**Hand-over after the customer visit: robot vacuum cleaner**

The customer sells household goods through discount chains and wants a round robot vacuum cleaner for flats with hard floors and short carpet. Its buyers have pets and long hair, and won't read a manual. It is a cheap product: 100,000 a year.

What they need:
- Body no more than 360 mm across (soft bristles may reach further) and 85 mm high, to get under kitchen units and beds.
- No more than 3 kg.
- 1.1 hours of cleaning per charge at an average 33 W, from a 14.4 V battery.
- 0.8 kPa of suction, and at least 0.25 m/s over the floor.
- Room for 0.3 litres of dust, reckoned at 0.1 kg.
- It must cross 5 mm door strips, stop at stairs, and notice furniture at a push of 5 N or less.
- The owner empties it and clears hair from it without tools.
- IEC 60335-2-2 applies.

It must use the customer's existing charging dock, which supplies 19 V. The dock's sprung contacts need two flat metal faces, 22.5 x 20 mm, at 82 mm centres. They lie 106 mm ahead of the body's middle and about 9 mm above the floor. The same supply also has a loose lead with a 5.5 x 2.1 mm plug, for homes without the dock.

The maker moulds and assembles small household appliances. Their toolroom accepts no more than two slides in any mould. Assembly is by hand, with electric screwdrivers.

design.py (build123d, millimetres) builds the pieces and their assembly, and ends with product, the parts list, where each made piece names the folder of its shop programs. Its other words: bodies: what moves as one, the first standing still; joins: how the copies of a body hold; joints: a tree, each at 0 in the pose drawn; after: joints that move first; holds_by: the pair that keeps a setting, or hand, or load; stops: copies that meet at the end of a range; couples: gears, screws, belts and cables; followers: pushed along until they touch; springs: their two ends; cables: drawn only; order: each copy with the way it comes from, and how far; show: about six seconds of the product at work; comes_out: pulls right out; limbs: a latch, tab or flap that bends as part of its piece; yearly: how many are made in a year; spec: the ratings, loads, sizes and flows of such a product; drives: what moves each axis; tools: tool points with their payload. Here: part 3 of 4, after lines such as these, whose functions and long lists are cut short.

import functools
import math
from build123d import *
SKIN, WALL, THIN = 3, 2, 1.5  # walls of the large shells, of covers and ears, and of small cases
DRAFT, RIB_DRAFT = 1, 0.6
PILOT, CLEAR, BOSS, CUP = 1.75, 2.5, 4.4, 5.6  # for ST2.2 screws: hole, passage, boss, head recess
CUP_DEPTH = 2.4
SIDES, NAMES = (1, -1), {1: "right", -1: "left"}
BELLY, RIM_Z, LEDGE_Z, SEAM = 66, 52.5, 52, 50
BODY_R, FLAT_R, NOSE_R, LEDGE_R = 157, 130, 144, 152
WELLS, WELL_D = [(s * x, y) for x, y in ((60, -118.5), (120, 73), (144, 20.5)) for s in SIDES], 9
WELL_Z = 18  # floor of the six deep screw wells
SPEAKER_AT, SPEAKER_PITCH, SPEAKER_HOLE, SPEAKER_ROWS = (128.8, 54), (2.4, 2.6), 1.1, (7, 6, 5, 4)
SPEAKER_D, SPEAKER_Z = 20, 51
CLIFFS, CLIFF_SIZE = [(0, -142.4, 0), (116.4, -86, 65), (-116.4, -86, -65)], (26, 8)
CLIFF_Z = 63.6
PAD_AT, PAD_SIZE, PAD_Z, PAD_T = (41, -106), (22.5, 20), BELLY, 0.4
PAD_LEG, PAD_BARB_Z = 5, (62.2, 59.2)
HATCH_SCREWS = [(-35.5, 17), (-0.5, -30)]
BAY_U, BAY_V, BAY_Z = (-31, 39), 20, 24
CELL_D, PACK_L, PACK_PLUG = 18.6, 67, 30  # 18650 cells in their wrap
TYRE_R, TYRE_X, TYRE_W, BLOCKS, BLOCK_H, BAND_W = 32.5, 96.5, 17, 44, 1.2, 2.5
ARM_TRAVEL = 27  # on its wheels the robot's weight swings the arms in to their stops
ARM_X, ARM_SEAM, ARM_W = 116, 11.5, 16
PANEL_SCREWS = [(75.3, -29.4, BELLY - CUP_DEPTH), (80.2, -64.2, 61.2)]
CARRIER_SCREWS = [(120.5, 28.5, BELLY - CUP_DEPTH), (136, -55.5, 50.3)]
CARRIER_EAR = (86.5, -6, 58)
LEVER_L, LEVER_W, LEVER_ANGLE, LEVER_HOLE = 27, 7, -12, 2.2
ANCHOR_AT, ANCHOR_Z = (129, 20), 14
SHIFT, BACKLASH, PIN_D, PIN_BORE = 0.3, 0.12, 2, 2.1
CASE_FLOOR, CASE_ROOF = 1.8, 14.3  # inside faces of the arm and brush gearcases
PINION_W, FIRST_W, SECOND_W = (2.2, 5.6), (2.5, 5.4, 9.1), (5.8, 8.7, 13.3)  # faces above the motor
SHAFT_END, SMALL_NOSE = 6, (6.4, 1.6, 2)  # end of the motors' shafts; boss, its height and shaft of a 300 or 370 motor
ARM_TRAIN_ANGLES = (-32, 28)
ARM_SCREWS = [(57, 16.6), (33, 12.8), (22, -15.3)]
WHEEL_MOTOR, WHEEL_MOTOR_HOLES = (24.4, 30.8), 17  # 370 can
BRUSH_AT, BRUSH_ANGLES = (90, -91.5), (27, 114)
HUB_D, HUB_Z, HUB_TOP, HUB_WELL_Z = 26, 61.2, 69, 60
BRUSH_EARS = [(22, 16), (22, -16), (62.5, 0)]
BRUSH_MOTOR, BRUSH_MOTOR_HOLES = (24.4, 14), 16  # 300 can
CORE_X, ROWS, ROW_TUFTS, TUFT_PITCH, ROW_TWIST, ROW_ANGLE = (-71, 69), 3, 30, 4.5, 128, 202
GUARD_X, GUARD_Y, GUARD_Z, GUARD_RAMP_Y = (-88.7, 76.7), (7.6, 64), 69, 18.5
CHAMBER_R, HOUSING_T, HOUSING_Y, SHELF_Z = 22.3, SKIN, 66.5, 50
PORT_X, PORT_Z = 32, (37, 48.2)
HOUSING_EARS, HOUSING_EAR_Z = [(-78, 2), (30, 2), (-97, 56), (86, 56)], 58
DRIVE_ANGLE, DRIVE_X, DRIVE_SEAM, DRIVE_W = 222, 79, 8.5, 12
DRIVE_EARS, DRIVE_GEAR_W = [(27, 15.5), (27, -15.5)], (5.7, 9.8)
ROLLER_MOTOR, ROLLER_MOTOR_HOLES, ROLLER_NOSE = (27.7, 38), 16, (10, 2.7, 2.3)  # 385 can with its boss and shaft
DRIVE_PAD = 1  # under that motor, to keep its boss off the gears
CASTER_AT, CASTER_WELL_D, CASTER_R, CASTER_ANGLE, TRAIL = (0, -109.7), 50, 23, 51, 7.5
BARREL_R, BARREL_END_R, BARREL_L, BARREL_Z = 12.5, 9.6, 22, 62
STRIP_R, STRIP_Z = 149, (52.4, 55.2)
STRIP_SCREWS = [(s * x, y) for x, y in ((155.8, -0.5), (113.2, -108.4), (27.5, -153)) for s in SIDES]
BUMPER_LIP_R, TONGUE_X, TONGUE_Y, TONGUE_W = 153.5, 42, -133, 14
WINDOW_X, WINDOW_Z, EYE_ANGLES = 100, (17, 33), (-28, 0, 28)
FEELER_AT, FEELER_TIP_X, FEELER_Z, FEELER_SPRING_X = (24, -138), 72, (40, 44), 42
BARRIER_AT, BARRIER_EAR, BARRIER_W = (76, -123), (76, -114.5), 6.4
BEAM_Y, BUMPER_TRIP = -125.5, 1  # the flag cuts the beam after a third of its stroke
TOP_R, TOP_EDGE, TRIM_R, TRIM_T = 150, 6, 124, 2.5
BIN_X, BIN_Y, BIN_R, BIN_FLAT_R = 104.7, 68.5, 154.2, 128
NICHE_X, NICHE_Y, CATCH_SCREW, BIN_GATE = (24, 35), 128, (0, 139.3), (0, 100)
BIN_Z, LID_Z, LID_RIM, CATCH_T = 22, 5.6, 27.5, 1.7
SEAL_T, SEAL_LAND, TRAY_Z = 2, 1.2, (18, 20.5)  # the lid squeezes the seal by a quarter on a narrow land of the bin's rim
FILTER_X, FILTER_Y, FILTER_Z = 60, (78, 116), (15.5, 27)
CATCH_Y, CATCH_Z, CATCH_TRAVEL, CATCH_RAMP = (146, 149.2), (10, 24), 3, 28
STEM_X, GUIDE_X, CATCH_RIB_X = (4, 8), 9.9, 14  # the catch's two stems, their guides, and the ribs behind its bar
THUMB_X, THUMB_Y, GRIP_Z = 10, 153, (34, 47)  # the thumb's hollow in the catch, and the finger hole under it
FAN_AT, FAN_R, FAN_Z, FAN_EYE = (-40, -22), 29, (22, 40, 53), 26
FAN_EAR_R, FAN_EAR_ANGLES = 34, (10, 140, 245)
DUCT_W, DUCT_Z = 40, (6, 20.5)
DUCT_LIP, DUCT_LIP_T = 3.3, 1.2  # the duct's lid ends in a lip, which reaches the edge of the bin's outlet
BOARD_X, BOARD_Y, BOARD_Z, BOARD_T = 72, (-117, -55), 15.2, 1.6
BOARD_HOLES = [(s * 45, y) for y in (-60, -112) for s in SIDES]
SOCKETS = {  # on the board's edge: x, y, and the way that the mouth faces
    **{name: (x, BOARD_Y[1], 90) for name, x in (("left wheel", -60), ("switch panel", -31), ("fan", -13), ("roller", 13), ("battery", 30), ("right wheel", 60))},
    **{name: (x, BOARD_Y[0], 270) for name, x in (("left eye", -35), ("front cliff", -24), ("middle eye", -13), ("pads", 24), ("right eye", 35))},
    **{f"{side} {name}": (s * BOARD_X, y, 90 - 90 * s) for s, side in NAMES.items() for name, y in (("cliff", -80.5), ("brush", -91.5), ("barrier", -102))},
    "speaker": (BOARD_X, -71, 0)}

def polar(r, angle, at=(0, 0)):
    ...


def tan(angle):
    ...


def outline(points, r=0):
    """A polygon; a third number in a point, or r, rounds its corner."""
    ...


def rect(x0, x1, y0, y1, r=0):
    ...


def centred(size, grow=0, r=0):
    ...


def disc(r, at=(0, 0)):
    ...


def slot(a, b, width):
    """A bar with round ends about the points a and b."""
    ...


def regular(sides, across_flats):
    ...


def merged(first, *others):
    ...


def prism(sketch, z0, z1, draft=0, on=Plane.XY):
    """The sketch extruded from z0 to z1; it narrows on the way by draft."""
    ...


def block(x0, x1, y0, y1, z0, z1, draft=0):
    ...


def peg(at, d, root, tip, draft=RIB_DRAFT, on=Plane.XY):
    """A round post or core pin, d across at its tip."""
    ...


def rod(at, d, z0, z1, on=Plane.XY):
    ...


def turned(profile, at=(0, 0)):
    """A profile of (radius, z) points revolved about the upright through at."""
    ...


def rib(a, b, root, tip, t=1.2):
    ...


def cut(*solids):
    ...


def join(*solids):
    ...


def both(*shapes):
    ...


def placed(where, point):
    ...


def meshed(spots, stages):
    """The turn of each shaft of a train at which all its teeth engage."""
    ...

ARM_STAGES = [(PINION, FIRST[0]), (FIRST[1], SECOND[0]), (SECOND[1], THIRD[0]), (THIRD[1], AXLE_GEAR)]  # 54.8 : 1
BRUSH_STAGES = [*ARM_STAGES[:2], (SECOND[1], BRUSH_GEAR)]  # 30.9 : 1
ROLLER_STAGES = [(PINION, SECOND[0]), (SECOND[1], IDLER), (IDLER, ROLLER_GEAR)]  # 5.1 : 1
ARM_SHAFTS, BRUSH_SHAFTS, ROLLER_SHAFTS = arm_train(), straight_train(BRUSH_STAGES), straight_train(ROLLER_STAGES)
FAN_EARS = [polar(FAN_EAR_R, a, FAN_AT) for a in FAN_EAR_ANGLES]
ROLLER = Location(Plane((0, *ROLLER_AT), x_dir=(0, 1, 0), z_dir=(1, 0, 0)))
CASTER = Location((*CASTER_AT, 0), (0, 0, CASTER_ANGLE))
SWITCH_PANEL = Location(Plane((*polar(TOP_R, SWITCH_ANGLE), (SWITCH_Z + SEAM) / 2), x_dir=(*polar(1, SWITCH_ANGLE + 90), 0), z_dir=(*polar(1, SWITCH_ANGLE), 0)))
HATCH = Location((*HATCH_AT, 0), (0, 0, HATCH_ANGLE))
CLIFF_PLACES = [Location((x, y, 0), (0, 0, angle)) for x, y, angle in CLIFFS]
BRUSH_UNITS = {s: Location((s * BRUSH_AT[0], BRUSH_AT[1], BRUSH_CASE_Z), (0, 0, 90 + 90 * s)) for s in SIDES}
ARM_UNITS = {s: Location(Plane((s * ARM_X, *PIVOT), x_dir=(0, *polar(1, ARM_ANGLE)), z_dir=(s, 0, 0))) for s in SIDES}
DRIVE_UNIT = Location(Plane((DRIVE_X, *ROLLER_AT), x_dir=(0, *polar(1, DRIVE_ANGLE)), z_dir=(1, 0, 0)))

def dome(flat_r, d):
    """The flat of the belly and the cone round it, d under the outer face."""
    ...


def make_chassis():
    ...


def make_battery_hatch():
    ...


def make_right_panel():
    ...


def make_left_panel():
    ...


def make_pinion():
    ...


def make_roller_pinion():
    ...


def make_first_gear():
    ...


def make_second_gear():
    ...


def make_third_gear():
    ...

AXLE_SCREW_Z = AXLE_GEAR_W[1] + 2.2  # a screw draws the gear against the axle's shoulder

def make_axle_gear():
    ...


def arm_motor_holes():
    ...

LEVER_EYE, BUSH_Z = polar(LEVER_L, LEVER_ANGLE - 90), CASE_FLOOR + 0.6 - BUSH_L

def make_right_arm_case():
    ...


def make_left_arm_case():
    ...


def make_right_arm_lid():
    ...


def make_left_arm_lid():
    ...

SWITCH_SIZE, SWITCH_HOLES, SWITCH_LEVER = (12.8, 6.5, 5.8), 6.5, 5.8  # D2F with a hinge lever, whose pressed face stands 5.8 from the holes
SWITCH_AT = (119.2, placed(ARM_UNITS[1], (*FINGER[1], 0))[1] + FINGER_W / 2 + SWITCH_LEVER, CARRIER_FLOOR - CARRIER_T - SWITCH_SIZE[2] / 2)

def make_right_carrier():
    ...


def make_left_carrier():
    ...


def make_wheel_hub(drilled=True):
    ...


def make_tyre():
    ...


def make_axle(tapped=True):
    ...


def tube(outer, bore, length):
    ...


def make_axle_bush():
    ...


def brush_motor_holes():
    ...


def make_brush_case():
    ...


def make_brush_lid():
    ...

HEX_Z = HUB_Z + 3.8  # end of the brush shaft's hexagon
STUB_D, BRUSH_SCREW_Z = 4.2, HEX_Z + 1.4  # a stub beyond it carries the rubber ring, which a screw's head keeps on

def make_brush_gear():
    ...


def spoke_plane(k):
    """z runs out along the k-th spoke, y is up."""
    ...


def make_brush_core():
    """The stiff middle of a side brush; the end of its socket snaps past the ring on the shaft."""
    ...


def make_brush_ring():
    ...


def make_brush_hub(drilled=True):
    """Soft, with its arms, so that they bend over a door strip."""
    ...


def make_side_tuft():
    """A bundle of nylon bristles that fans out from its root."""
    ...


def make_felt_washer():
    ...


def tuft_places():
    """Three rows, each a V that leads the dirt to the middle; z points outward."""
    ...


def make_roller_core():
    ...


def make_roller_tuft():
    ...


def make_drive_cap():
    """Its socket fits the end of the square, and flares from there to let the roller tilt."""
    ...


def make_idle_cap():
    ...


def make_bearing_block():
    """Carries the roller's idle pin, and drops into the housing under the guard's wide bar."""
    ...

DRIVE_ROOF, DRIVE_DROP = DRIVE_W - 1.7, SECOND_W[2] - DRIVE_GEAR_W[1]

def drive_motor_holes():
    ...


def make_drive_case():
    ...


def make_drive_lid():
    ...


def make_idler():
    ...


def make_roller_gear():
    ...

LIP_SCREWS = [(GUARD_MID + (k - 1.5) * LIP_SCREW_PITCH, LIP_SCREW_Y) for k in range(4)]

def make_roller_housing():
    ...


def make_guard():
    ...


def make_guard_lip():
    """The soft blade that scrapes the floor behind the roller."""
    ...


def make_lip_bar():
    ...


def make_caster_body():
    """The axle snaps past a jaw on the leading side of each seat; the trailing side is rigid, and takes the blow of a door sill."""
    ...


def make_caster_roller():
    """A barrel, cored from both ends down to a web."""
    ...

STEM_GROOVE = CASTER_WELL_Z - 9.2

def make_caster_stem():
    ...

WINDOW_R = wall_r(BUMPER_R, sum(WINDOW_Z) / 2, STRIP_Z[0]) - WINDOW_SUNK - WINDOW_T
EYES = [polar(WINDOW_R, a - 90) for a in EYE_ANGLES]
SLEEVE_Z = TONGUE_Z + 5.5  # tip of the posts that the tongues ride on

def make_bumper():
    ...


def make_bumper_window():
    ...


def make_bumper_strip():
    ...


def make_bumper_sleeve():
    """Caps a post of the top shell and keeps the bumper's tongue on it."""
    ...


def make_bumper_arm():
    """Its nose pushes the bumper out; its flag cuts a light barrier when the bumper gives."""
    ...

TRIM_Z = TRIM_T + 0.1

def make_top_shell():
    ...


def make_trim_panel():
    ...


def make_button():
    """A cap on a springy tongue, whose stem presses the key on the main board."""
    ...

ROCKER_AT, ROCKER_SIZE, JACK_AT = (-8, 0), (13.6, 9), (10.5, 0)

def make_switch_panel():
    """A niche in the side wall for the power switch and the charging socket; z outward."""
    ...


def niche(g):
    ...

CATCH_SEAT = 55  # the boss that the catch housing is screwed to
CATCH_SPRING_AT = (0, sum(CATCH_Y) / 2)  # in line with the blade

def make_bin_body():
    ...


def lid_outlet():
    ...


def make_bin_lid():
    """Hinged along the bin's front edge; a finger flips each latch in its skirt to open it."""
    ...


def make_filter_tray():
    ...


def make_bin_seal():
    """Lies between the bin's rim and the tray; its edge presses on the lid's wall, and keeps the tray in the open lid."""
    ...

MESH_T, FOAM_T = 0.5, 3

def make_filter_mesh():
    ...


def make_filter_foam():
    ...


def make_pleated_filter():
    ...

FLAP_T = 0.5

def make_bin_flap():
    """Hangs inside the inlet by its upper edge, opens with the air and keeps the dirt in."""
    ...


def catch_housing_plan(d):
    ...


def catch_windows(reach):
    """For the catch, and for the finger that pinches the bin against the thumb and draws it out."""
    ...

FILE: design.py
def make_catch_housing():
    floor, high = CATCH_SEAT + THIN, LID_RIM + 0.5
    with BuildPart() as housing:
        join(prism(catch_housing_plan(0), high, BELLY, RIB_DRAFT) & dome(BIN_FLAT_R, 0))
        cut(prism(catch_housing_plan(CATCH_T), high - 1, BELLY, RIB_DRAFT) & dome(BIN_FLAT_R, CATCH_T), block(-GUIDE_X - 0.7, GUIDE_X + 0.7, NICHE_Y - 1, NICHE_Y + 5, high - 1, CATCH_SEAT + 0.2, 2))
        join(turned([(BODY_R - 0.35, LID_Z), (BODY_R - 0.1, high), (BODY_R - 0.1 - CATCH_T, high), (BODY_R + 0.15 - CATCH_T, LID_Z)]) & prism(niche(-2.9), high, 0, RIB_DRAFT))
        join(*[part & dome(BIN_FLAT_R, 0.8) for part in (peg(CATCH_SCREW, WELL_D + 2.4, BELLY, CATCH_SEAT), *both(rib((CATCH_RIB_X, CATCH_Y[1] + 0.75), (CATCH_RIB_X, 154.6), BELLY, LID_Z + 1, 1)))])
        cut(peg(CATCH_SCREW, WELL_D - 0.6, BELLY, floor, 2), rod(CATCH_SCREW, CLEAR, CATCH_SEAT - 1, floor + 1))
        cut(*catch_windows(1))
    return housing.part


def thumb_hollow():
    """Open to the rear; its floor is the ledge that the thumb presses, with a lip to pull on."""
    (z0, z1), lip = CATCH_Z, BODY_R - 1.9
    side = outline([(THUMB_Y - 0.15, z0 - 1), (THUMB_Y, z1 - WALL), (lip - 0.5, z1 - WALL), (lip, z1 - WALL - 1), (BODY_R + 2, z1 - WALL - 1), (BODY_R + 2, z0 - 1)])
    return prism(side, -THUMB_X - 1, THUMB_X + 1, on=Plane.YZ) & block(-THUMB_X, THUMB_X, CATCH_Y[1], BODY_R + 3, z0 - 1, z1, DRAFT)


def make_catch():
    """The thumb presses its ledge down in use; its tip then leaves the rib of the top shell."""
    (y0, y1), (z0, z1), tip = CATCH_Y, CATCH_Z, SKIN + 0.3
    toe, heel = y1 - 0.7, y0 - 3.5
    with BuildPart() as catch:
        join(block(-6, 6, y0, y1, z0, tip, RIB_DRAFT), *both(block(4, 6, heel, y1, z0, tip, RIB_DRAFT)))
        cut(prism(outline([(toe, tip), (heel - 1, tip + (toe - heel + 1) * tan(CATCH_RAMP)), (heel - 1, tip)]), -7, 7, on=Plane.YZ))  # the ramp that rides over the shell's rim and rib
        join(prism(rect(-THUMB_X - 1.6, THUMB_X + 1.6, THUMB_Y - 1.6, BODY_R + 1) & disc(BODY_R - 0.4), z0, z1, RIB_DRAFT))
        join(block(-6, 6, NICHE_Y + WALL + 0.15, THUMB_Y - 1, z0, z0 + WALL), block(-CATCH_RIB_X - 1, CATCH_RIB_X + 1, y0, y1, z0, z0 + WALL))  # near its tip the arm bears on the lid, and the bar on the housing
        join(*both(block(*STEM_X, y0, y1, z0, BIN_Z + 11, RIB_DRAFT)), peg(CATCH_SPRING_AT, 3.6, z0 + 1, z0 + WALL + 2.5, 2))
        cut(thumb_hollow())
    return catch.part


GASKET_T, GASKET_W = 3, 2.4  # soft open-cell foam, which the latched bin squeezes by a quarter


def gasket(opening):
    box, rim = opening.bounding_box(), GASKET_W
    with BuildPart() as part:
        extrude(rect(box.min.X - rim, box.max.X + rim, box.min.Y - rim, box.max.Y + rim, 3) - opening, amount=GASKET_T, dir=(0, 0, 1))
    return part.part


def make_port_gasket():
    return gasket(rect(-PORT_X, PORT_X, *PORT_Z, 1.5))


def make_duct_gasket():
    return gasket(lid_outlet())


def make_fan_gasket():
    return tube(FAN_EYE + 10, FAN_EYE, 2.2)


def make_fan_seat():
    return tube(46, 35, 4)


def make_battery_pad():
    with BuildPart() as pad:
        extrude(centred((50, 30), r=2), amount=4)
    return pad.part


# Air duct from the bin to the fan

DUCT_END = BIN_Y - WALL - 2.3


def duct_outline(g, end):
    (x, y), r = FAN_AT, DUCT_W / 2 + g
    return merged(disc(r, FAN_AT), rect(x - r, x + r, y, end))

def make_duct():
    low, high = DUCT_Z[0] + THIN, DUCT_Z[1]
    with BuildPart() as duct:
        join(prism(duct_outline(0, DUCT_END), high, low, RIB_DRAFT))
        join(*[prism(slot(at, polar(DUCT_W / 2 - 2, a, FAN_AT), 8), high, high - THIN, 2) for at, a in zip(FAN_EARS, FAN_EAR_ANGLES)], *[peg(at, 6, high, FAN_Z[0]) for at in FAN_EARS])
        cut(prism(duct_outline(-THIN - 0.1, DUCT_END + 3), low - 1, high - THIN, RIB_DRAFT))
        cut(rod(FAN_AT, FAN_EYE, high - 3, high + 1), *[rod(at, CLEAR, high - 3, FAN_Z[0] + 1) for at in FAN_EARS])
    return duct.part


def make_duct_lid():
    """Its lip lies flush with the duct's end, so that the gasket has a seat all round."""
    low, inset = DUCT_Z[0] + THIN, THIN + 0.25
    half = DUCT_W / 2 - inset
    with BuildPart() as lid:
        join(prism(duct_outline(-0.15, DUCT_END), DUCT_Z[0], low))
        join(prism(duct_outline(-inset, DUCT_END - 3), low, low + 1.2, 3) - prism(duct_outline(-THIN - 1.45, DUCT_END), low, low + 2))
        join(block(FAN_AT[0] - half, FAN_AT[0] + half, DUCT_END - DUCT_LIP_T, DUCT_END, low, DUCT_Z[0] + DUCT_LIP, RIB_DRAFT))
    return lid.part


# Small fittings

def make_cliff_window():
    (w, _), t = CLIFF_SIZE, 1.1
    with BuildPart() as window:
        join(prism(centred(CLIFF_SIZE, -0.04, 1), LEDGE_Z, CLIFF_Z, RIB_DRAFT))
        cut(prism(centred(CLIFF_SIZE, -t, 0.4), LEDGE_Z - 1, CLIFF_Z - 1.6, RIB_DRAFT))
        cut(*[prism(centred((w / 2 - 3, 5.2), r=0.5).moved(Pos(s * (w / 4 - 0.1), 0)), CLIFF_Z + 0.1, CLIFF_Z - 0.5, 10) for s in SIDES])
    return window.part


PAD_BEND, PAD_RELIEF = 0.5, 0.7


def pad_leg(barb_z):
    """A leg seen from the front: it passes the chassis and catches under it."""
    w, top = PAD_LEG / 2, PAD_Z - PAD_T - PAD_BEND
    half = [(w, top), (w, barb_z), (w + 0.45, barb_z), (w + 0.45, barb_z - 0.5), (w - 0.8, barb_z - 4.5)]
    return half + [(-x, z) for x, z in half[::-1]]


def make_charging_pad():
    y, z, w = PAD_SIZE[1] / 2 - PAD_BEND - PAD_T, PAD_Z - PAD_T - PAD_BEND, PAD_LEG / 2
    with BuildPart() as pad:
        join(prism(centred(PAD_SIZE, r=2.5), PAD_Z - PAD_T, PAD_Z))
        for s, barb_z in zip(SIDES, PAD_BARB_Z):
            cut(block(-w - PAD_RELIEF, w + PAD_RELIEF, *sorted((s * y, s * (y + 2))), z, z + 2))  # a relief beside each leg's bend
            bend = (disc(PAD_BEND + PAD_T, (s * y, z)) - disc(PAD_BEND, (s * y, z))) & rect(*sorted((s * y, s * (y + 2))), z, z + 2)
            join(prism(bend, -w, w, on=Plane.YZ), prism(outline(pad_leg(barb_z)), -s * (y + PAD_BEND), -s * (y + PAD_BEND + PAD_T), on=Plane.XZ))
    return pad.part


def board_outline():
    """The main board seen from its parts' side, which faces the top: its x is the robot's -x."""
    x, (y0, y1) = BOARD_X, BOARD_Y
    return [(-x, y1), (-x, y0 + 9), (-52, y0 + 9), (-52, y0), (52, y0), (52, y0 + 9), (x, y0 + 9), (x, y1)]


def make_main_board():
    with BuildPart() as board:
        extrude(outline(board_outline(), 2), amount=BOARD_T, dir=(0, 0, 1))
        cut(*[rod(at, 2.7, -1, 3) for at in BOARD_HOLES])
    return board.part


# Springs: wire, outside, coils, free length
# The wheel spring is measured inside its hooks, from the lever's eye to the far side of the post: 59 with the wheel out, 72 with it in.
# At 0.32 N/mm and 2.5 N of initial tension it lifts 3.3 and 5.3 N at the tyre; with 2.2 N from full thrust that stays under the wheel's 9 N of load.
WHEEL_SPRING, ARM_SPRING, CATCH_SPRING = (0.7, 6, 52, 46.3), (0.45, 5, 6, 15.5), (0.4, 5, 6, 15)
SPRING_EYE = placed(ARM_UNITS[1], (*LEVER_EYE, ARM_SEAM + THIN))
SPRING_ENDS = [(SPRING_EYE[0], SPRING_EYE[1] + LEVER_HOLE / 2, SPRING_EYE[2]), (SPRING_EYE[0], ANCHOR_AT[1] + BOSS / 2, SPRING_EYE[2])]
WHEEL_SPRING_L, ARM_SPRING_L, CATCH_SPRING_L = math.dist(*SPRING_ENDS), 11.4, BIN_Z - CATCH_Z[0] - WALL


def coil(spring, length):
    return tube(spring[1], spring[1] - 2 * spring[0], length)


def make_wheel_spring():
    return coil(WHEEL_SPRING, WHEEL_SPRING_L)


def make_arm_spring():
    return coil(ARM_SPRING, ARM_SPRING_L)


def make_catch_spring():
    return coil(CATCH_SPRING, CATCH_SPRING_L)


# Bought parts

def pan_screw(d, length, head_d, head_h, point):
    r = head_d / 2
    with BuildPart() as screw:
        join(turned([(0, -length), point, (d / 2, -length + (0.8 * d if point[0] < d / 4 else 0.12 * d)), (d / 2, 0), (r, 0), (r, head_h * 0.5), (r * 0.85, head_h * 0.8), (r * 0.62, head_h), (0, head_h)]))
        cut(*[prism(outline([(-r * 0.6, head_h + 0.1), (-r * 0.15, head_h * 0.2), (r * 0.15, head_h * 0.2), (r * 0.6, head_h + 0.1)]), -d / 8, d / 8, on=plane) for plane in (Plane.XZ, Plane.YZ)])
    return screw.part


def make_tapping_screw(d, length):
    return pan_screw(d, length, 1.9 * d, 0.83 * d, (0.1 * d, -length))


def make_motor_screw(d, length):
    return pan_screw(d, length, 2 * d, 0.8 * d, (0.38 * d, -length))


def make_dowel(d, length):
    with BuildPart() as dowel:
        Cylinder(d / 2, length, align=(Align.CENTER, Align.CENTER, Align.MIN))
        chamfer(dowel.edges().filter_by(GeomType.CIRCLE), d / 10)
    return dowel.part


def make_washer():
    return tube(6, 2.7, 0.5)


def make_caster_washer():
    return tube(7, 3.2, 0.5)


def make_e_clip():
    with BuildPart() as clip:
        extrude(disc(3.5) - disc(1.6) - outline([(0, 1.35), (1, 1.35), (4, 2.2), (4, -2.2), (1, -1.35), (0, -1.35)]), amount=0.6, dir=(0, 0, 1))
    return clip.part


def motor_can(size, holes, thread, nose=SMALL_NOSE):
    """A brushed motor with its face at z = 0, two tapped holes, and two tags at its tail."""
    (d, length), (boss, high, shaft) = size, nose
    with BuildPart() as can:
        join(turned([(0, high), (boss / 2, high), (boss / 2, 0), (d / 2, 0, 1), (d / 2, -length, 0.5), (3.5, -length), (3.5, -length - 1), (0, -length - 1)]))
        join(*[block(-0.2, 0.2, s * (d / 2 - 3.5) - 1, s * (d / 2 - 3.5) + 1, -length - 3, -length + 1) for s in SIDES])
        cut(rod((0, 0), d - 7, 2 - length, -4.5), rod((0, 0), shaft + 0.06, -length - 2, high + 1), *[rod((0, s * holes / 2), thread, -4, 1) for s in SIDES])
    return can.part


PLUG_R = 13.5  # from the wheel motor's axis to the back of its plug


def make_wheel_motor():
    d, length = WHEEL_MOTOR
    with BuildPart() as motor:
        add(motor_can(WHEEL_MOTOR, WHEEL_MOTOR_HOLES, 2.5))
        join(rod((0, 0), d - 1, -length - 2.6, -length - 1.4) - rod((0, 0), 4, -50, 0), block(-5, 5, -11, -7.2, -length - 6.4, -length - 2))  # Hall board and its socket
        join(block(-4.4, 4.4, -PLUG_R, -11, -length - 6, -length - 2.4))  # the lead's keyed plug
    return motor.part


def make_brush_motor():
    return motor_can(BRUSH_MOTOR, BRUSH_MOTOR_HOLES, 2)


def make_roller_motor():
    return motor_can(ROLLER_MOTOR, ROLLER_MOTOR_HOLES, 2.5, ROLLER_NOSE)


def motor_shaft(size, tail, r=SMALL_NOSE[2] / 2, end=SHAFT_END):
    """The shaft with its armature."""
    d, length = size
    with BuildPart() as shaft:
        join(turned([(0, -tail), (r, -tail), (r, end - 0.3), (r - 0.2, end), (0, end)]))
        join(rod((0, 0), d - 7.6, 2.1 - length, -4.6))
    return shaft.part


def make_wheel_rotor():
    tail = WHEEL_MOTOR[1] + 5.8
    with BuildPart() as rotor:
        add(motor_shaft(WHEEL_MOTOR, tail))
        join(rod((0, 0), 12, -tail, -tail + 2.4))  # the encoder's magnet
    return rotor.part


def make_brush_rotor():
    return motor_shaft(BRUSH_MOTOR, BRUSH_MOTOR[1] + 1)


def make_roller_rotor():
    return motor_shaft(ROLLER_MOTOR, ROLLER_MOTOR[1] + 1, ROLLER_NOSE[2] / 2, SHAFT_END + DRIVE_PAD)


def scroll(g):
    """The blower's spiral, which ends in an outlet toward +x."""
    turns = range(0, 301, 30)
    spiral = [polar(FAN_R + g - 4 * a / 300, 90 + a) for a in turns]
    mouth = 27 - 4 * g
    return Face(Wire([Edge.make_spline([Vector(*p) for p in spiral]), *Wire.make_polygon([spiral[-1], (mouth, spiral[-1][1] - g), (mouth, FAN_R + g), spiral[0]], close=False).edges()]))


def make_fan_housing():
    low, high, end = FAN_Z
    with BuildPart() as fan:
        join(prism(scroll(0), low, high), turned([(0, high), (17, high), (17, end, 2), (0, end)]), block(-4, 4, -16, -10, end, end + 3.5))
        join(*[prism(slot(polar(FAN_EAR_R, a), polar(22, a), 7), low, low + WALL) for a in FAN_EAR_ANGLES])
        cut(prism(scroll(-1.2), low + 1.2, high - 1.2), rod((0, 0), FAN_EYE, low - 1, low + 2), rod((0, 0), 3.06, high - 2, end - 2))
        cut(*[rod(polar(FAN_EAR_R, a), CLEAR, low - 1, low + 3) for a in FAN_EAR_ANGLES])
    return fan.part


def make_impeller():
    low, high = FAN_Z[0] + 1.8, FAN_Z[1] - 1.5
    blade = Face(Wire([Edge.make_three_point_arc(polar(12, 0), polar(17.5, 24), polar(22, 38)), Edge.make_line(polar(22, 38), polar(22, 41)),
                       Edge.make_three_point_arc(polar(22, 41), polar(17.5, 28), polar(12, 6)), Edge.make_line(polar(12, 6), polar(12, 0))]))
    with BuildPart() as impeller:
        join(turned([(0, high - 8), (3, high - 8), (10, high - 1.2), (22.3, high - 1.2), (22.3, high), (1.5, high), (1.5, FAN_Z[2] - 2.1), (0, FAN_Z[2] - 2.1)]))
        join(turned([(FAN_EYE / 2, low), (22.3, low), (22.3, low + 1), (FAN_EYE / 2, low + 1)]), *[prism(blade.rotate(Axis.Z, k * 40), low + 0.5, high - 0.5) for k in range(9)])
    return impeller.part


def make_battery():
    """Four 18650 cells, two by two, with their protection board under one shrink sleeve."""
    cells = [(s * CELL_D / 2, CELL_D * (1 + t / 2)) for s in SIDES for t in SIDES]
    with BuildPart() as pack:
        join(prism(merged(rect(-CELL_D + 2.5, CELL_D - 2.5, CELL_D / 2, 1.5 * CELL_D), rect(-CELL_D / 2, CELL_D / 2, 2.5, 2 * CELL_D - 2.5), *[disc(CELL_D / 2 + 0.01, at) for at in cells]), -PACK_L / 2, PACK_L / 2, on=Plane.YZ))
        join(prism(centred((5.8, 10)).moved(Pos(PACK_PLUG - sum(BAY_U) / 2, 0)), -5, 4))  # its XH socket
    return pack.part


def make_speaker():
    with BuildPart() as speaker:
        join(turned([(0, -0.9), (4, -0.6), (8.5, -1.2), (9, 0), (SPEAKER_D / 2, 0), (SPEAKER_D / 2, -2), (6, -2.6), (6, -4), (0, -4)]))
    return speaker.part


def eye_pair(z, reach):
    """An infrared lamp and a phototransistor, side by side."""
    return [turned([(0, z), (1.9, z), (1.9, z + reach - 1.6), (1.3, z + reach - 0.4), (0, z + reach)], (s * 6.2, 0)) for s in SIDES]


def make_cliff_sensor():
    with BuildPart() as sensor:
        join(prism(centred(CLIFF_SIZE, -1.4, 0.3), LEDGE_Z, LEDGE_Z + 5), block(-0.7, 0.7, -2.6, 2.6, LEDGE_Z + 5, CLIFF_Z - 1.7), *eye_pair(LEDGE_Z + 5, 4.7))
        join(block(-4, 4, -2, 2, LEDGE_Z - 1.5, LEDGE_Z))
    return sensor.part


def make_obstacle_sensor():
    """z points ahead; its hood is stuck to the back of the bumper's window."""
    with BuildPart() as sensor:
        join(prism(centred((21, 8.6), r=1), -7, 1) & rod((0, -WINDOW_R), 2 * WINDOW_R, -10, 10, Plane.XZ), block(-4, 4, -2, 2, -10, -7))
        cut(*[prism(centred((6, 6), r=1).moved(Pos(s * 6.2, 0)), -5, 1) for s in SIDES])
        join(*eye_pair(-5, 4.4))
    return sensor.part


def make_light_barrier():
    z, ear = sum(FEELER_Z) / 2, (0, BARRIER_EAR[1] - BARRIER_AT[1])
    with BuildPart() as barrier:
        join(block(-BARRIER_W / 2, BARRIER_W / 2, -5, 4.5, z - 4, z + 4), prism(slot((0, 4), ear, 5.6), z + 2.5, z + 4))
        cut(block(-4, 4, -6, 1.5, z - 1.5, z + 1.5), rod(ear, CLEAR, z, z + 5), rod((0, BEAM_Y - BARRIER_AT[1]), 0.8, z - 2, z + 2))  # slot, screw hole and the beam's apertures
    return barrier.part


def make_drop_switch():
    """A D2F microswitch: its two holes lie on x, and its lever is on the -y side."""
    (w, h, t), base = SWITCH_SIZE, 1.5
    with BuildPart() as switch:
        join(block(-w / 2, w / 2, base - h, base, -t / 2, t / 2), *[block(k * 5.08 - 0.2, k * 5.08 + 0.2, base, base + 3.5, -0.45, 0.45) for k in (-1, 0, 1)])
        join(*[block(-w / 2, -w / 2 + 1.6, -SWITCH_LEVER - 0.2, base - h, *sorted((s * 2.1, s * t / 2))) for s in SIDES])
        cut(*[rod((s * SWITCH_HOLES / 2, 0), 2, -t, t) for s in SIDES])
    return switch.part


SWITCH_HINGE = (-5.6, 0.3 - SWITCH_LEVER)


def make_drop_lever():
    with BuildPart() as lever:
        join(block(SWITCH_HINGE[0], SWITCH_SIZE[0] / 2, -SWITCH_LEVER, SWITCH_HINGE[1], -2, 2), rod(SWITCH_HINGE, 0.8, -2.05, 2.05))
    return lever.part


def make_rocker_switch():
    with BuildPart() as switch:
        join(prism(centred(ROCKER_SIZE), -11, 0), prism(centred((15, 10.5), r=0.6), 0, 1.5), *[block(s * 3 - 0.25, s * 3 + 0.25, -1.8, 1.8, -16, -11) for s in SIDES])
        join(prism(outline([(s * (ROCKER_SIZE[0] / 2 + x), z) for s in SIDES for x, z in [(0.5, -1.85), (0, -8)][::s]]), -1.5, 1.5, on=Plane.XZ))  # its spring wings
        join(prism(outline([(-5.5, 1.5), (5.5, 1.5), (5.5, 4.2), (0, 2.4), (-5.5, 1.9)]), -3.6, 3.6, on=Plane.XZ))
    return switch.part


def make_jack():
    with BuildPart() as jack:
        join(turned([(0, -13), (3.25, -13), (3.25, -8), (4, -8), (4, 0), (5, 0), (5, 2), (2.85, 2), (2.85, -7), (1, -7), (1, 1), (0, 1)]))
    return jack.part


def make_jack_nut():
    with BuildPart() as nut:
        extrude(regular(6, 13) - disc(4), amount=4, dir=(0, 0, 1))
    return nut.part


# Where the copies go

FLIP = Rot(180, 0, 0)
ARM_TURNS, BRUSH_TURNS, ROLLER_TURNS = meshed(ARM_SHAFTS, ARM_STAGES), meshed(BRUSH_SHAFTS[::-1], [s[::-1] for s in BRUSH_STAGES[::-1]])[::-1], meshed(ROLLER_SHAFTS[::-1], [s[::-1] for s in ROLLER_STAGES[::-1]])[::-1]


def in_arm(side, at, z=0, turn=0):
    return ARM_UNITS[side] * Location((at[0], side * at[1], z), (0, 0, side * turn))


def arm_shaft(side, k, z=0):
    return in_arm(side, ARM_SHAFTS[k], z, ARM_TURNS[k])


def wheel_place(side):
    return arm_shaft(side, 4, TYRE_X - ARM_X)


def train_shaft(unit, shafts, stages, turns, output, k, z):
    """Shaft k of a train whose last gear is turned by output."""
    ratio = math.prod(-driven[1] / driver[1] for driver, driven in stages[k:])
    return unit * Location((*shafts[k], z), (0, 0, turns[k] + output * ratio))


def brush_shaft(side, k, z=0):
    return train_shaft(BRUSH_UNITS[side], BRUSH_SHAFTS, BRUSH_STAGES, BRUSH_TURNS, BRUSH_ANGLES[side < 0], k, z)


def brush_place(side):
    return Location((side * BRUSH_AT[0], BRUSH_AT[1], 0), (0, 0, BRUSH_ANGLES[side < 0]))


def roller_shaft(k, z=0):
    return train_shaft(DRIVE_UNIT, ROLLER_SHAFTS, ROLLER_STAGES, ROLLER_TURNS, -DRIVE_ANGLE % 90, k, z)


def down(points, z=None):
    """Screws driven from the belly's side."""
    return [Pos(*p[:2], p[2] if z is None else z) for p in points]


def up(points, z):
    """Screws driven from the top's side."""
    return [Pos(*p[:2], z) * FLIP for p in points]


def pair(*points):
    return [(s * p[0], *p[1:]) for s in SIDES for p in points]


def facing_y(y):
    """For a flat piece drawn in x and z: its thickness runs from y toward the front."""
    return Location(Plane.XZ.offset(-y))


BARREL = CASTER * Location(Plane((TRAIL, 0, BARREL_Z), x_dir=(1, 0, 0), z_dir=(0, -1, 0)))
FEELERS = [Pos(FEELER_AT[0], FEELER_AT[1], sum(FEELER_Z) / 2), Pos(-FEELER_AT[0], FEELER_AT[1], sum(FEELER_Z) / 2) * Rot(0, 180, 0)]
SWITCHES = [Pos(at) * Rot(0, 90 - 90 * s, 0) for s, at in zip(SIDES, pair(SWITCH_AT))]
EYE_PLACES = [Location(Plane((*at, sum(WINDOW_Z) / 2), x_dir=(*polar(1, a), 0), z_dir=(*polar(1, a - 90), 0))) for at, a in zip(EYES, EYE_ANGLES)]
ARM_SPRING_Y = FEELER_AT[1] + 2.55
SCREWS = {
    "Short screw": {  # ST2.2 x 6.5
        "panels": down(pair(*PANEL_SCREWS)), "carriers": down(pair(*CARRIER_SCREWS)), "carrier ears": up(pair(CARRIER_EAR), CARRIER_EAR[2] - WALL),
        "hatch": [HATCH * Pos(*at, BELLY - CUP_DEPTH) for at in HATCH_SCREWS], "lip": down(LIP_SCREWS, GUARD_Z - 1.8), "strip": down(STRIP_SCREWS, STRIP_Z[0] + 1.2),
        "housing": up(HOUSING_EARS, HOUSING_EAR_Z - WALL), "board": up(BOARD_HOLES, BOARD_Z - BOARD_T), "sleeves": down(pair((TONGUE_X, TONGUE_Y)), SLEEVE_Z + THIN),
        "bumper arms": up(pair(FEELER_AT), FEELER_Z[0] - 0.8), "barriers": up(pair(BARRIER_EAR), FEELER_Z[1] + 0.5),
        "anchors": up(pair(ANCHOR_AT), ANCHOR_Z - 0.5), "catch": down([CATCH_SCREW], CATCH_SEAT + THIN)},
    "Medium screw": {  # ST2.2 x 9.5
        "arms": [in_arm(s, at, ARM_W - 2) for s in SIDES for at in ARM_SCREWS], "drive": [DRIVE_UNIT * Pos(*at, DRIVE_ROOF) for at in DRIVE_EARS], "fan": up(FAN_EARS, DUCT_Z[1] - THIN)},
    "Long screw": {"brush units": [BRUSH_UNITS[s] * at for s in SIDES for at in up(BRUSH_EARS, ARM_SEAM - WALL)]},  # ST2.2 x 13
    "Body screw": {"wells": down(WELLS, WELL_Z), "brushes": down(pair(BRUSH_AT), BRUSH_SCREW_Z)},  # ST2.9 x 9.5
    "Motor screw": {"wheel motors": [in_arm(s, at, CASE_FLOOR) for s in SIDES for at in arm_motor_holes()]},  # M2.5 x 5
    "Long motor screw": {"roller motor": [DRIVE_UNIT * at for at in down(drive_motor_holes(), CASE_FLOOR)]},  # M2.5 x 6
    "Small motor screw": {"brush motors": [BRUSH_UNITS[s] * at for s in SIDES for at in down(brush_motor_holes(), CASE_FLOOR)]},  # M2 x 4
    "Axle screw": {"axles": [arm_shaft(s, 4, AXLE_SCREW_Z) for s in SIDES]}}  # M2 x 4


def screw_places(kind):
    return [at for places in SCREWS[kind].values() for at in places]


def screws(use, side=0):
    """The names of the screws of one use, or of those on one side."""
    kind = next(k for k in SCREWS if use in SCREWS[k])
    uses = [u for u, places in SCREWS[kind].items() for _ in places]
    names = [f"{kind}-{k + 1}" for k, u in enumerate(uses) if u == use]
    return names if not side else names[:len(names) // 2] if side > 0 else names[len(names) // 2:]


if __name__ == "__main__":
    pinion, first_gear, second_gear, third_gear, axle_gear = make_pinion(), make_first_gear(), make_second_gear(), make_third_gear(), make_axle_gear()
    hub, tyre, axle, bush, gear_pin, short_pin = make_wheel_hub(), make_tyre(), make_axle(), make_axle_bush(), make_dowel(PIN_D, 14), make_dowel(PIN_D, 10)
    wheel_motor, wheel_rotor, brush_motor, brush_rotor = make_wheel_motor(), make_wheel_rotor(), make_brush_motor(), make_brush_rotor()
    brush_case, brush_lid, brush_gear, brush_hub, side_tuft, felt = make_brush_case(), make_brush_lid(), make_brush_gear(), make_brush_hub(), make_side_tuft(), make_felt_washer()
    brush_core, brush_ring = make_brush_core(), make_brush_ring()
    roller_tuft, pad, cliff_window, cliff_sensor = make_roller_tuft(), make_charging_pad(), make_cliff_window(), make_cliff_sensor()
    wheel_spring, arm_spring, bumper_arm, sleeve, washer = make_wheel_spring(), make_arm_spring(), make_bumper_arm(), make_bumper_sleeve(), make_washer()
    drop_switch, drop_lever, barrier, obstacle_sensor = make_drop_switch(), make_drop_lever(), make_light_barrier(), make_obstacle_sensor()
    short, medium, long, big = make_tapping_screw(2.2, 6.5), make_tapping_screw(2.2, 9.5), make_tapping_screw(2.2, 13), make_tapping_screw(2.9, 9.5)
    motor_screw, long_motor_screw, small_screw = make_motor_screw(2.5, 5), make_motor_screw(2.5, 6), make_motor_screw(2, 4)
    axle_screw, caster_washer = make_motor_screw(2, 4), make_caster_washer()
    here = Location()
    assembly = Compound(children=[
        here * make_chassis(),  # Chassis-1
        here * make_top_shell(),  # Top shell-1
        Pos(0, 0, TRIM_Z - TRIM_T) * make_trim_panel(),  # Trim panel-1
        here * make_button(),  # Button-1
        SWITCH_PANEL * make_switch_panel(),  # Switch panel-1
        SWITCH_PANEL * Pos(ROCKER_AT) * make_rocker_switch(),  # Power switch-1
        SWITCH_PANEL * Pos(JACK_AT) * make_jack(),  # Charging socket-1
        SWITCH_PANEL * Pos(*JACK_AT, -5.8) * make_jack_nut(),  # Socket nut-1
        HATCH * make_battery_hatch(),  # Battery hatch-1
        HATCH * Pos(0, 0, BELLY - WALL - 4) * make_battery_pad(),  # Battery pad-1
        HATCH * Pos(sum(BAY_U) / 2, 0, BAY_Z + 0.02) * make_battery(),  # Battery-1
        here * make_right_panel(),  # Right panel-1
        here * make_left_panel(),  # Left panel-1
        here * make_right_carrier(),  # Right carrier-1
        here * make_left_carrier(),  # Left carrier-1
        ARM_UNITS[1] * make_right_arm_case(),  # Right arm case-1
        ARM_UNITS[-1] * make_left_arm_case(),  # Left arm case-1
        ARM_UNITS[1] * make_right_arm_lid(),  # Right arm lid-1
        ARM_UNITS[-1] * make_left_arm_lid(),  # Left arm lid-1
        *[in_arm(s, (0, 0), 0, ARM_TRAIN_ANGLES[0]) * Rot(0, 0, 90 - 90 * s) * wheel_motor for s in SIDES],  # Wheel motor
        *[arm_shaft(s, 0) * wheel_rotor for s in SIDES],  # Wheel rotor
        *[arm_shaft(s, 0, PINION_W[0]) * pinion for s in SIDES],  # Pinion
        *[arm_shaft(s, 1) * first_gear for s in SIDES],  # First gear
        *[arm_shaft(s, 2) * second_gear for s in SIDES],  # Second gear
        *[arm_shaft(s, 3) * third_gear for s in SIDES],  # Third gear
        *[arm_shaft(s, 4) * axle_gear for s in SIDES],  # Axle gear
        *[arm_shaft(s, k, 0.9) * gear_pin for s in SIDES for k in (1, 2, 3)],  # Gear pin
        *[arm_shaft(s, 4, BUSH_Z) * bush for s in SIDES],  # Axle bush
        *[wheel_place(s) * axle for s in SIDES],  # Axle
        *[wheel_place(s) * hub for s in SIDES],  # Wheel hub
        *[wheel_place(s) * tyre for s in SIDES],  # Tyre
        *[Location(Plane(at, z_dir=(0, 1, 0))) * wheel_spring for at in pair(SPRING_ENDS[0])],  # Wheel spring
        *[at * drop_switch for at in SWITCHES],  # Drop switch
        *[at * drop_lever for at in SWITCHES],  # Drop lever
        *[BRUSH_UNITS[s] * brush_case for s in SIDES],  # Brush case
        *[BRUSH_UNITS[s] * brush_lid for s in SIDES],  # Brush lid
        *[BRUSH_UNITS[s] * Pos(BRUSH_SHAFTS[0]) * brush_motor for s in SIDES],  # Brush motor
        *[brush_shaft(s, 0) * brush_rotor for s in SIDES],  # Brush rotor
        *[brush_shaft(s, 0, PINION_W[0]) * pinion for s in SIDES],  # Pinion
        *[brush_shaft(s, 1) * first_gear for s in SIDES],  # First gear
        *[brush_shaft(s, 2) * second_gear for s in SIDES],  # Second gear
        *[brush_shaft(s, 3) * brush_gear for s in SIDES],  # Brush gear
        *[brush_shaft(s, k, 0.9) * gear_pin for s in SIDES for k in (1, 2)],  # Gear pin
        *[Pos(*at, HUB_WELL_Z) * felt for at in pair(BRUSH_AT)],  # Felt washer
        *[brush_place(s) * brush_hub for s in SIDES],  # Brush hub
        *[brush_place(s) * brush_core for s in SIDES],  # Brush core
        *[brush_place(s) * Pos(0, 0, HEX_Z + 0.7) * brush_ring for s in SIDES],  # Brush ring
        *[brush_place(s) * Location(spoke_plane(k)) * side_tuft for s in SIDES for k in range(3)],  # Side tuft
        here * make_roller_housing(),  # Roller housing-1
        DRIVE_UNIT * make_drive_case(),  # Drive case-1
        DRIVE_UNIT * make_drive_lid(),  # Drive lid-1
        DRIVE_UNIT * Pos(*ROLLER_SHAFTS[0], -DRIVE_PAD) * make_roller_motor(),  # Roller motor-1
        roller_shaft(0, -DRIVE_PAD) * make_roller_rotor(),  # Roller rotor-1
        roller_shaft(0, PINION_W[0]) * make_roller_pinion(),  # Roller pinion-1
        roller_shaft(1, -DRIVE_DROP) * second_gear,  # Second gear-5
        roller_shaft(2) * make_idler(),  # Idler-1
        roller_shaft(3) * make_roller_gear(),  # Roller gear-1
        *[roller_shaft(k, 0.9) * short_pin for k in (1, 2)],  # Short pin
        ROLLER * make_roller_core(),  # Roller core-1
        *[ROLLER * Location(plane) * roller_tuft for plane in tuft_places()],  # Roller tuft
        ROLLER * Pos(0, 0, CORE_X[1]) * make_drive_cap(),  # Drive cap-1
        ROLLER * Pos(0, 0, CORE_X[0]) * FLIP * make_idle_cap(),  # Idle cap-1
        ROLLER * Pos(0, 0, CORE_X[0] - 14) * make_dowel(3, 16),  # Roller pin-1
        ROLLER * make_bearing_block(),  # Bearing block-1
        here * make_guard(),  # Guard-1
        here * make_guard_lip(),  # Guard lip-1
        here * make_lip_bar(),  # Lip bar-1
        CASTER * make_caster_body(),  # Caster body-1
        CASTER * make_caster_stem(),  # Caster stem-1
        CASTER * Pos(0, 0, STEM_GROOVE - 0.62) * make_e_clip(),  # Stem clip-1
        BARREL * Pos(0, 0, -15) * make_dowel(3, 30),  # Caster axle-1
        BARREL * make_caster_roller(),  # Caster roller-1
        *[BARREL * Rot(90 - 90 * s, 0, 0) * Pos(0, 0, BARREL_L / 2 + 0.1) * caster_washer for s in SIDES],  # Caster washer
        *[Pos(*at, 0) * pad for at in pair(PAD_AT)],  # Charging pad
        *[at * cliff_window for at in CLIFF_PLACES],  # Cliff window
        *[at * cliff_sensor for at in CLIFF_PLACES],  # Cliff sensor
        Pos(*SPEAKER_AT, SPEAKER_Z) * make_speaker(),  # Speaker-1
        here * make_bumper(),  # Bumper-1
        here * make_bumper_strip(),  # Bumper strip-1
        here * make_bumper_window(),  # Bumper window-1
        *[at * obstacle_sensor for at in EYE_PLACES],  # Obstacle sensor
        *[Pos(*at, 0) * sleeve for at in pair((TONGUE_X, TONGUE_Y))],  # Bumper sleeve
        *[at * bumper_arm for at in FEELERS],  # Bumper arm
        *[Location(Plane((s * FEELER_SPRING_X, ARM_SPRING_Y, sum(FEELER_Z) / 2), z_dir=(0, 1, 0))) * arm_spring for s in SIDES],  # Arm spring

        *[Pos(*at, FEELER_Z[0] - 0.8) * washer for at in pair(FEELER_AT)],  # Washer
        *[Pos(*at, ANCHOR_Z - 0.5) * washer for at in pair(ANCHOR_AT)],  # Washer
        *[Pos(*at, 0) * barrier for at in pair(BARRIER_AT)],  # Light barrier
        here * make_bin_body(),  # Bin body-1
        here * make_bin_lid(),  # Bin lid-1
        here * make_filter_tray(),  # Filter tray-1
        Pos(0, 0, TRAY_Z[1]) * make_bin_seal(),  # Bin seal-1
        Pos(0, 0, FILTER_Z[1] - MESH_T) * make_filter_mesh(),  # Filter mesh-1
        Pos(0, 0, FILTER_Z[1] - MESH_T - FOAM_T) * make_filter_foam(),  # Filter foam-1
        Pos(0, 0, FILTER_Z[0]) * make_pleated_filter(),  # Pleated filter-1
        Pos(0, BIN_Y + SKIN + FLAP_T + 0.01, BIN_Z) * Rot(-RIB_DRAFT, 0, 0) * Pos(0, 0, -BIN_Z) * facing_y(0) * make_bin_flap(),  # Bin flap-1
        here * make_catch_housing(),  # Catch housing-1
        here * make_catch(),  # Catch-1
        Pos(*CATCH_SPRING_AT, CATCH_Z[0] + WALL) * make_catch_spring(),  # Catch spring-1
        facing_y(HOUSING_Y + GASKET_T) * make_port_gasket(),  # Port gasket-1
        facing_y(DUCT_END + GASKET_T) * make_duct_gasket(),  # Duct gasket-1
        here * make_duct(),  # Duct-1
        here * make_duct_lid(),  # Duct lid-1
        Pos(*FAN_AT, DUCT_Z[1]) * make_fan_gasket(),  # Fan gasket-1
        Pos(*FAN_AT, FAN_Z[1] - 1) * make_fan_seat(),  # Fan seat-1
        Pos(*FAN_AT, 0) * make_fan_housing(),  # Fan housing-1
        Pos(*FAN_AT, 0) * make_impeller(),  # Impeller-1
        Pos(0, 0, BOARD_Z) * Rot(0, 180, 0) * make_main_board(),  # Main board-1
        *[at * short for at in screw_places("Short screw")],  # Short screw
        *[at * medium for at in screw_places("Medium screw")],  # Medium screw
        *[at * long for at in screw_places("Long screw")],  # Long screw
        *[at * big for at in screw_places("Body screw")],  # Body screw
        *[at * motor_screw for at in screw_places("Motor screw")],  # Motor screw
        *[at * long_motor_screw for at in screw_places("Long motor screw")],  # Long motor screw
        *[at * small_screw for at in screw_places("Small motor screw")],  # Small motor screw
        *[at * axle_screw for at in screw_places("Axle screw")],  # Axle screw
    ])


# The product

X, Y, Z = [1, 0, 0], [0, 1, 0], [0, 0, 1]
BLACK, GLOSS, WHITE, SMOKE = "#242528 plastic", "#111114 plastic", "white plastic", "#56536a smoked translucent plastic"


def made(material, finish, *names, **more):
    return {n: {"folder": n.lower().replace(" ", "_"), "material": material, "finish": finish, **more} for n in names}


def bought(what, finish, material, grams, **more):
    return {"bought": what, "finish": finish, "material": material, "grams": grams, **more}


def motor(name, what, grams, holes, thread):
    threads = [{"male": False, "d": thread, "pitch": {2: 0.4, 2.5: 0.45}[thread], "from": [0, s * holes / 2, 0], "to": [0, s * holes / 2, -4]} for s in SIDES]
    return {f"{name} motor": bought(what, "zinc steel", "steel", round(grams * 0.6), threads=threads), f"{name} rotor": bought(what, "steel", "steel", round(grams * 0.4))}


def copies(name, *numbers):
    return [f"{name}-{k}" for k in numbers]


def put(names, way=None, travel=40, **more):
    return {"put": [names] if isinstance(names, str) else names, **({"from": way, "travel": travel} if way else {}), **more}


def scaled(way, k):
    return [k * v for v in way]


def hinge(name, on, place, axis, **more):
    return {"name": name, "type": "hinge", "on": on, "moves": name, "at": list(place.position), "axis": axis, **more}


def gearing(joints, gears, stages):
    """Each shaft of a train follows the next one nearer the output."""
    return [{"follows": joints[k], "drive": joints[k + 1], "ratio": -driven[1] / driver[1], "between": gears[k:k + 2]} for k, (driver, driven) in enumerate(stages)]


TOP = scaled(Z, -1)
ROLLER_TUFTS = copies("Roller tuft", *range(1, ROWS * ROW_TUFTS + 1))
bodies, joints, couples, joins, drives, stops, followers, springs, modules = {"frame": ["Chassis-1"]}, [], [], [], [], [], [], [], []
for s, n in zip(SIDES, (1, 2)):
    side, Side, out, inward = NAMES[s], NAMES[s].title(), scaled(X, s), scaled(X, -s)
    case, lid, carrier, pins = f"{Side} arm case-1", f"{Side} arm lid-1", f"{Side} carrier-1", copies("Gear pin", 3 * n - 2, 3 * n - 1, 3 * n)
    gears = [f"{g}-{n}" for g in ("Pinion", "First gear", "Second gear", "Third gear", "Axle gear")]
    shafts = [f"{side} wheel{k}" for k in (" rotor", " first", " second", " third", "")]
    bodies[f"{side} arm"] = [case, lid, f"Wheel motor-{n}", f"Axle bush-{n}", *pins, *screws("arms", s), *screws("wheel motors", s)]
    bodies.update({shaft: [gear] for shaft, gear in zip(shafts, gears)})
    bodies[shafts[0]] += [f"Wheel rotor-{n}"]
    bodies[shafts[4]] += [f"Axle-{n}", f"Wheel hub-{n}", f"Tyre-{n}", *screws("axles", s)]
    bodies[f"{side} drop switch"] = [f"Drop lever-{n}"]
    joints += [hinge(f"{side} arm", "frame", ARM_UNITS[s], X, range=[-ARM_TRAVEL, 0]), *[hinge(shaft, f"{side} arm", arm_shaft(s, k), X) for k, shaft in enumerate(shafts)],
               hinge(f"{side} drop switch", "frame", SWITCHES[n - 1] * Pos(SWITCH_HINGE), scaled(Z, s), range=[-14, 0])]
    followers += [{"joint": f"{side} drop switch", "between": [f"Drop lever-{n}", case], "toward": -1}]
    couples += gearing(shafts, gears, ARM_STAGES)
    drives += [{"joint": shafts[4], "by": [f"Wheel motor-{n}", f"Wheel rotor-{n}"], "rated": 0.12, "peak": 0.5, "speed": 540}]
    stops += [{"joint": f"{side} arm", "at": at, "between": [lid, carrier]} for at in (-ARM_TRAVEL, 0)]
    springs += [{"copy": f"Wheel spring-{n}", "from": [f"{side} arm", pair(SPRING_ENDS[0])[n - 1]], "to": ["frame", pair(SPRING_ENDS[1])[n - 1]]}]
    joins += [[a, b, "press"] for a, b in [(gears[0], f"Wheel rotor-{n}"), (f"Axle bush-{n}", case), (f"Axle-{n}", gears[4]), (f"Axle-{n}", f"Wheel hub-{n}"),
                                           (f"Tyre-{n}", f"Wheel hub-{n}"), *[(pin, half) for pin in pins for half in (case, lid)]]]
    joins += [[carrier, f"Drop switch-{n}", "stake"]]
    modules += [
        {"group": f"{side} wheel", "steps": [put(f"Wheel hub-{n}"), put(f"Tyre-{n}", inward), put(f"Axle-{n}", inward)]},
        {"group": f"{side} arm", "steps": [
            put(case), put(f"Axle bush-{n}", inward), put([f"Wheel motor-{n}", f"Wheel rotor-{n}"], inward, 50), put(screws("wheel motors", s), out), put(gears[0], out), put(pins, out),
            *[put(gears[k], out) for k in (1, 2, 4, 3)], put(lid, out), put(screws("arms", s), out), put(f"@{side} wheel", inward, 60), put(screws("axles", s), out)]},
        {"group": f"{side} wheel module", "steps": [
            put(carrier), put(f"@{side} arm", Z, 80, turn={"at": list(ARM_UNITS[s].position), "axis": X, "angle": LEVER_ANGLE}),
            put([f"Drop switch-{n}", f"Drop lever-{n}"], TOP), put(f"Wheel spring-{n}", TOP), put(f"Washer-{n + 2}", TOP), put(screws("anchors", s), TOP)]}]

    case, pins, tufts = f"Brush case-{n}", copies("Gear pin", 2 * n + 5, 2 * n + 6), copies("Side tuft", 3 * n - 2, 3 * n - 1, 3 * n)
    gears = [f"Pinion-{n + 2}", f"First gear-{n + 2}", f"Second gear-{n + 2}", f"Brush gear-{n}"]
    shafts = [f"{side} brush{k}" for k in (" rotor", " first", " second", "")]
    bodies.update({shaft: [gear] for shaft, gear in zip(shafts, gears)})
    bodies[shafts[0]] += [f"Brush rotor-{n}"]
    bodies[shafts[3]] += [f"Brush hub-{n}", f"Brush core-{n}", f"Brush ring-{n}", *tufts, *screws("brushes", s)]
    joints += [hinge(shaft, "frame", brush_shaft(s, k, 8), Z) for k, shaft in enumerate(shafts)]
    couples += gearing(shafts, gears, BRUSH_STAGES)
    drives += [{"joint": shafts[3], "by": [f"Brush motor-{n}", f"Brush rotor-{n}"], "rated": 0.03, "peak": 0.12, "speed": 960}]
    joins += [[gears[0], f"Brush rotor-{n}", "press"], *[[pin, half, "press"] for pin in pins for half in (case, f"Brush lid-{n}")], *[[tuft, f"Brush hub-{n}", "glue"] for tuft in tufts],
              [f"Brush core-{n}", f"Brush hub-{n}", "press"], [f"Brush ring-{n}", gears[3], "press"], [f"Brush core-{n}", f"Brush ring-{n}", "snap"],
              [f"Felt washer-{n}", "Chassis-1", "glue"], [f"Charging pad-{n}", "Chassis-1", "snap"]]
    modules += [
        {"group": f"{side} brush drive", "steps": [
            put(case), put([f"Brush motor-{n}", f"Brush rotor-{n}"], TOP), put(screws("brush motors", s), Z), put(gears[0], Z), put(pins, Z), *[put(gear, Z) for gear in gears[1:]], put(f"Brush lid-{n}", Z),
            put(f"Brush ring-{n}", Z), put(screws("brushes", s), Z)]},
        {"group": f"{side} brush", "steps": [put(f"Brush hub-{n}"), put(f"Brush core-{n}", Z), *[put(tuft, list(Plane(brush_place(s) * Location(spoke_plane(k))).z_dir), 15) for k, tuft in enumerate(tufts)]]}]

    bodies[f"{side} bumper arm"] = [f"Bumper arm-{n}"]
    joints += [hinge(f"{side} bumper arm", "frame", FEELERS[n - 1], scaled(Z, s), range=[0, 4.5])]
    stops += [{"joint": f"{side} bumper arm", "at": 0, "between": [f"Bumper arm-{n}", "Chassis-1"]}]
    followers += [{"joint": f"{side} bumper arm", "between": [f"Bumper arm-{n}", "Bumper-1"], "toward": -1}]
    springs += [{"copy": f"Arm spring-{n}", "from": [f"{side} bumper arm", [s * FEELER_SPRING_X, ARM_SPRING_Y, sum(FEELER_Z) / 2]],
                 "to": ["frame", [s * FEELER_SPRING_X, ARM_SPRING_Y + ARM_SPRING_L, sum(FEELER_Z) / 2]]}]

ROLLER_GEARS, ROLLER_JOINTS = ["Roller pinion-1", "Second gear-5", "Idler-1", "Roller gear-1"], ["roller rotor", "roller second", "roller idler", "roller"]
EYE_COPIES, CLIFF_WINDOWS = copies("Obstacle sensor", 1, 2, 3), copies("Cliff window", 1, 2, 3)
BIN_OUT, LATCHES_OPEN = 190, {f"{side} lid latch": 3.5 for side in NAMES.values()}


def harness(d, cores, socket, pin, points, body="frame"):
    """Wires side by side from a socket of the main board, in straight runs and bends of over three diameters; their far end is on body."""
    x, y, way = SOCKETS[socket]
    spots = [Vector(*polar(pin, way - 90, (x, y)), PLUG_Z), *map(Vector, points)]
    ways, across, pitch = [(b - a).normalized() for a, b in zip(spots, spots[1:])], Vector(polar(1, way - 90)), d + 0.1
    through = [(spots[0], ways[0], across)]
    for at, u, v in zip(spots[1:], ways, ways[1:]):
        reach = (3.3 * d + (len(cores) - 1) * pitch / 2) * tan(u.get_angle(v) / 2)
        through += [(at - u * reach, u, across), (at + v * reach, v, across := across.rotate(Axis((0, 0, 0), u.cross(v)), u.get_angle(v)))]
    through += [(spots[-1], ways[-1], across)]
    on = ["frame"] * (len(through) - 2) + [body if body == "bumper" else "frame", body]
    return [{"d": d, "finish": f"{colour} plastic", "through": [[name, list(at + n * pitch * (k - (len(cores) - 1) / 2)), list(u)] for name, (at, u, n) in zip(on, through)]}
            for k, colour in enumerate(cores)]


def on_side(s, *points):
    return [(s * x, y, z) for x, y, z in points]


PLUG_Z, EYE_Z, POLES = BOARD_Z - BOARD_T - 2, sum(WINDOW_Z) / 2, {1: "red", -1: "black"}  # the wires' ways
TWIN, SIGNAL = ["red", "black"], ["grey"]
PACK_TOP = placed(HATCH, (PACK_PLUG, 0, BAY_Z - 5))
cables = [
    *harness(1.5, ["red", "white", "black"], "battery", 0, [(30, -20, PLUG_Z), (PACK_TOP[0], -20, PLUG_Z), (*PACK_TOP[:2], PLUG_Z), PACK_TOP]),  # its loop lets the pack come out to be unplugged
    *harness(1.2, [*TWIN, *SIGNAL], "fan", 0, [(-13, -46, PLUG_Z), (-22, -50, 30), (-22, -50, FAN_Z[2] + 2), (FAN_AT[0], -50, FAN_Z[2] + 2), (FAN_AT[0], FAN_AT[1] - 16, FAN_Z[2] + 2)]),
    *harness(1, TWIN, "speaker", 0, [(86, -71, 8), (86, SPEAKER_AT[1], 8), (*SPEAKER_AT, 8), (*SPEAKER_AT, SPEAKER_Z - 4)]),
    *harness(1.6, SIGNAL, "front cliff", 0, [(-24, -126, PLUG_Z), (-14, -134, 32), (*CLIFFS[0][:2], 36), (*CLIFFS[0][:2], LEDGE_Z - 1.5)]),
    # the leads to the bumper and the switch panel have loops, and are plugged in with the top held 110 above its seat
    *harness(1.6, SIGNAL, "middle eye", 0, [(-13, -124, PLUG_Z), (-4, -129.5, 13.5), (29, -129.5, 13.5), (29, -129.5, 34), (0, -129.5, EYE_Z), placed(EYE_PLACES[1], (0, 0, -10))], "bumper")]
for d, cores, pin, z, end in ((1.5, ["red"], -3.75, 9.4, (ROCKER_AT[0] - 3, 0, -16)), (1.5, ["red"], -1.25, 11, (ROCKER_AT[0] + 3, 0, -16)), (1.1, TWIN, 2.5, 12.6, (*JACK_AT, -13))):
    x, behind = SOCKETS["switch panel"][0] + pin, placed(SWITCH_PANEL, (*end[:2], end[2] - 6))
    cables += harness(d, cores, "switch panel", pin, [(x, -46, z), (-52, -46, z), (-68, -30, z), (-68, behind[1], z), (*behind[:2], z), behind, placed(SWITCH_PANEL, end)])
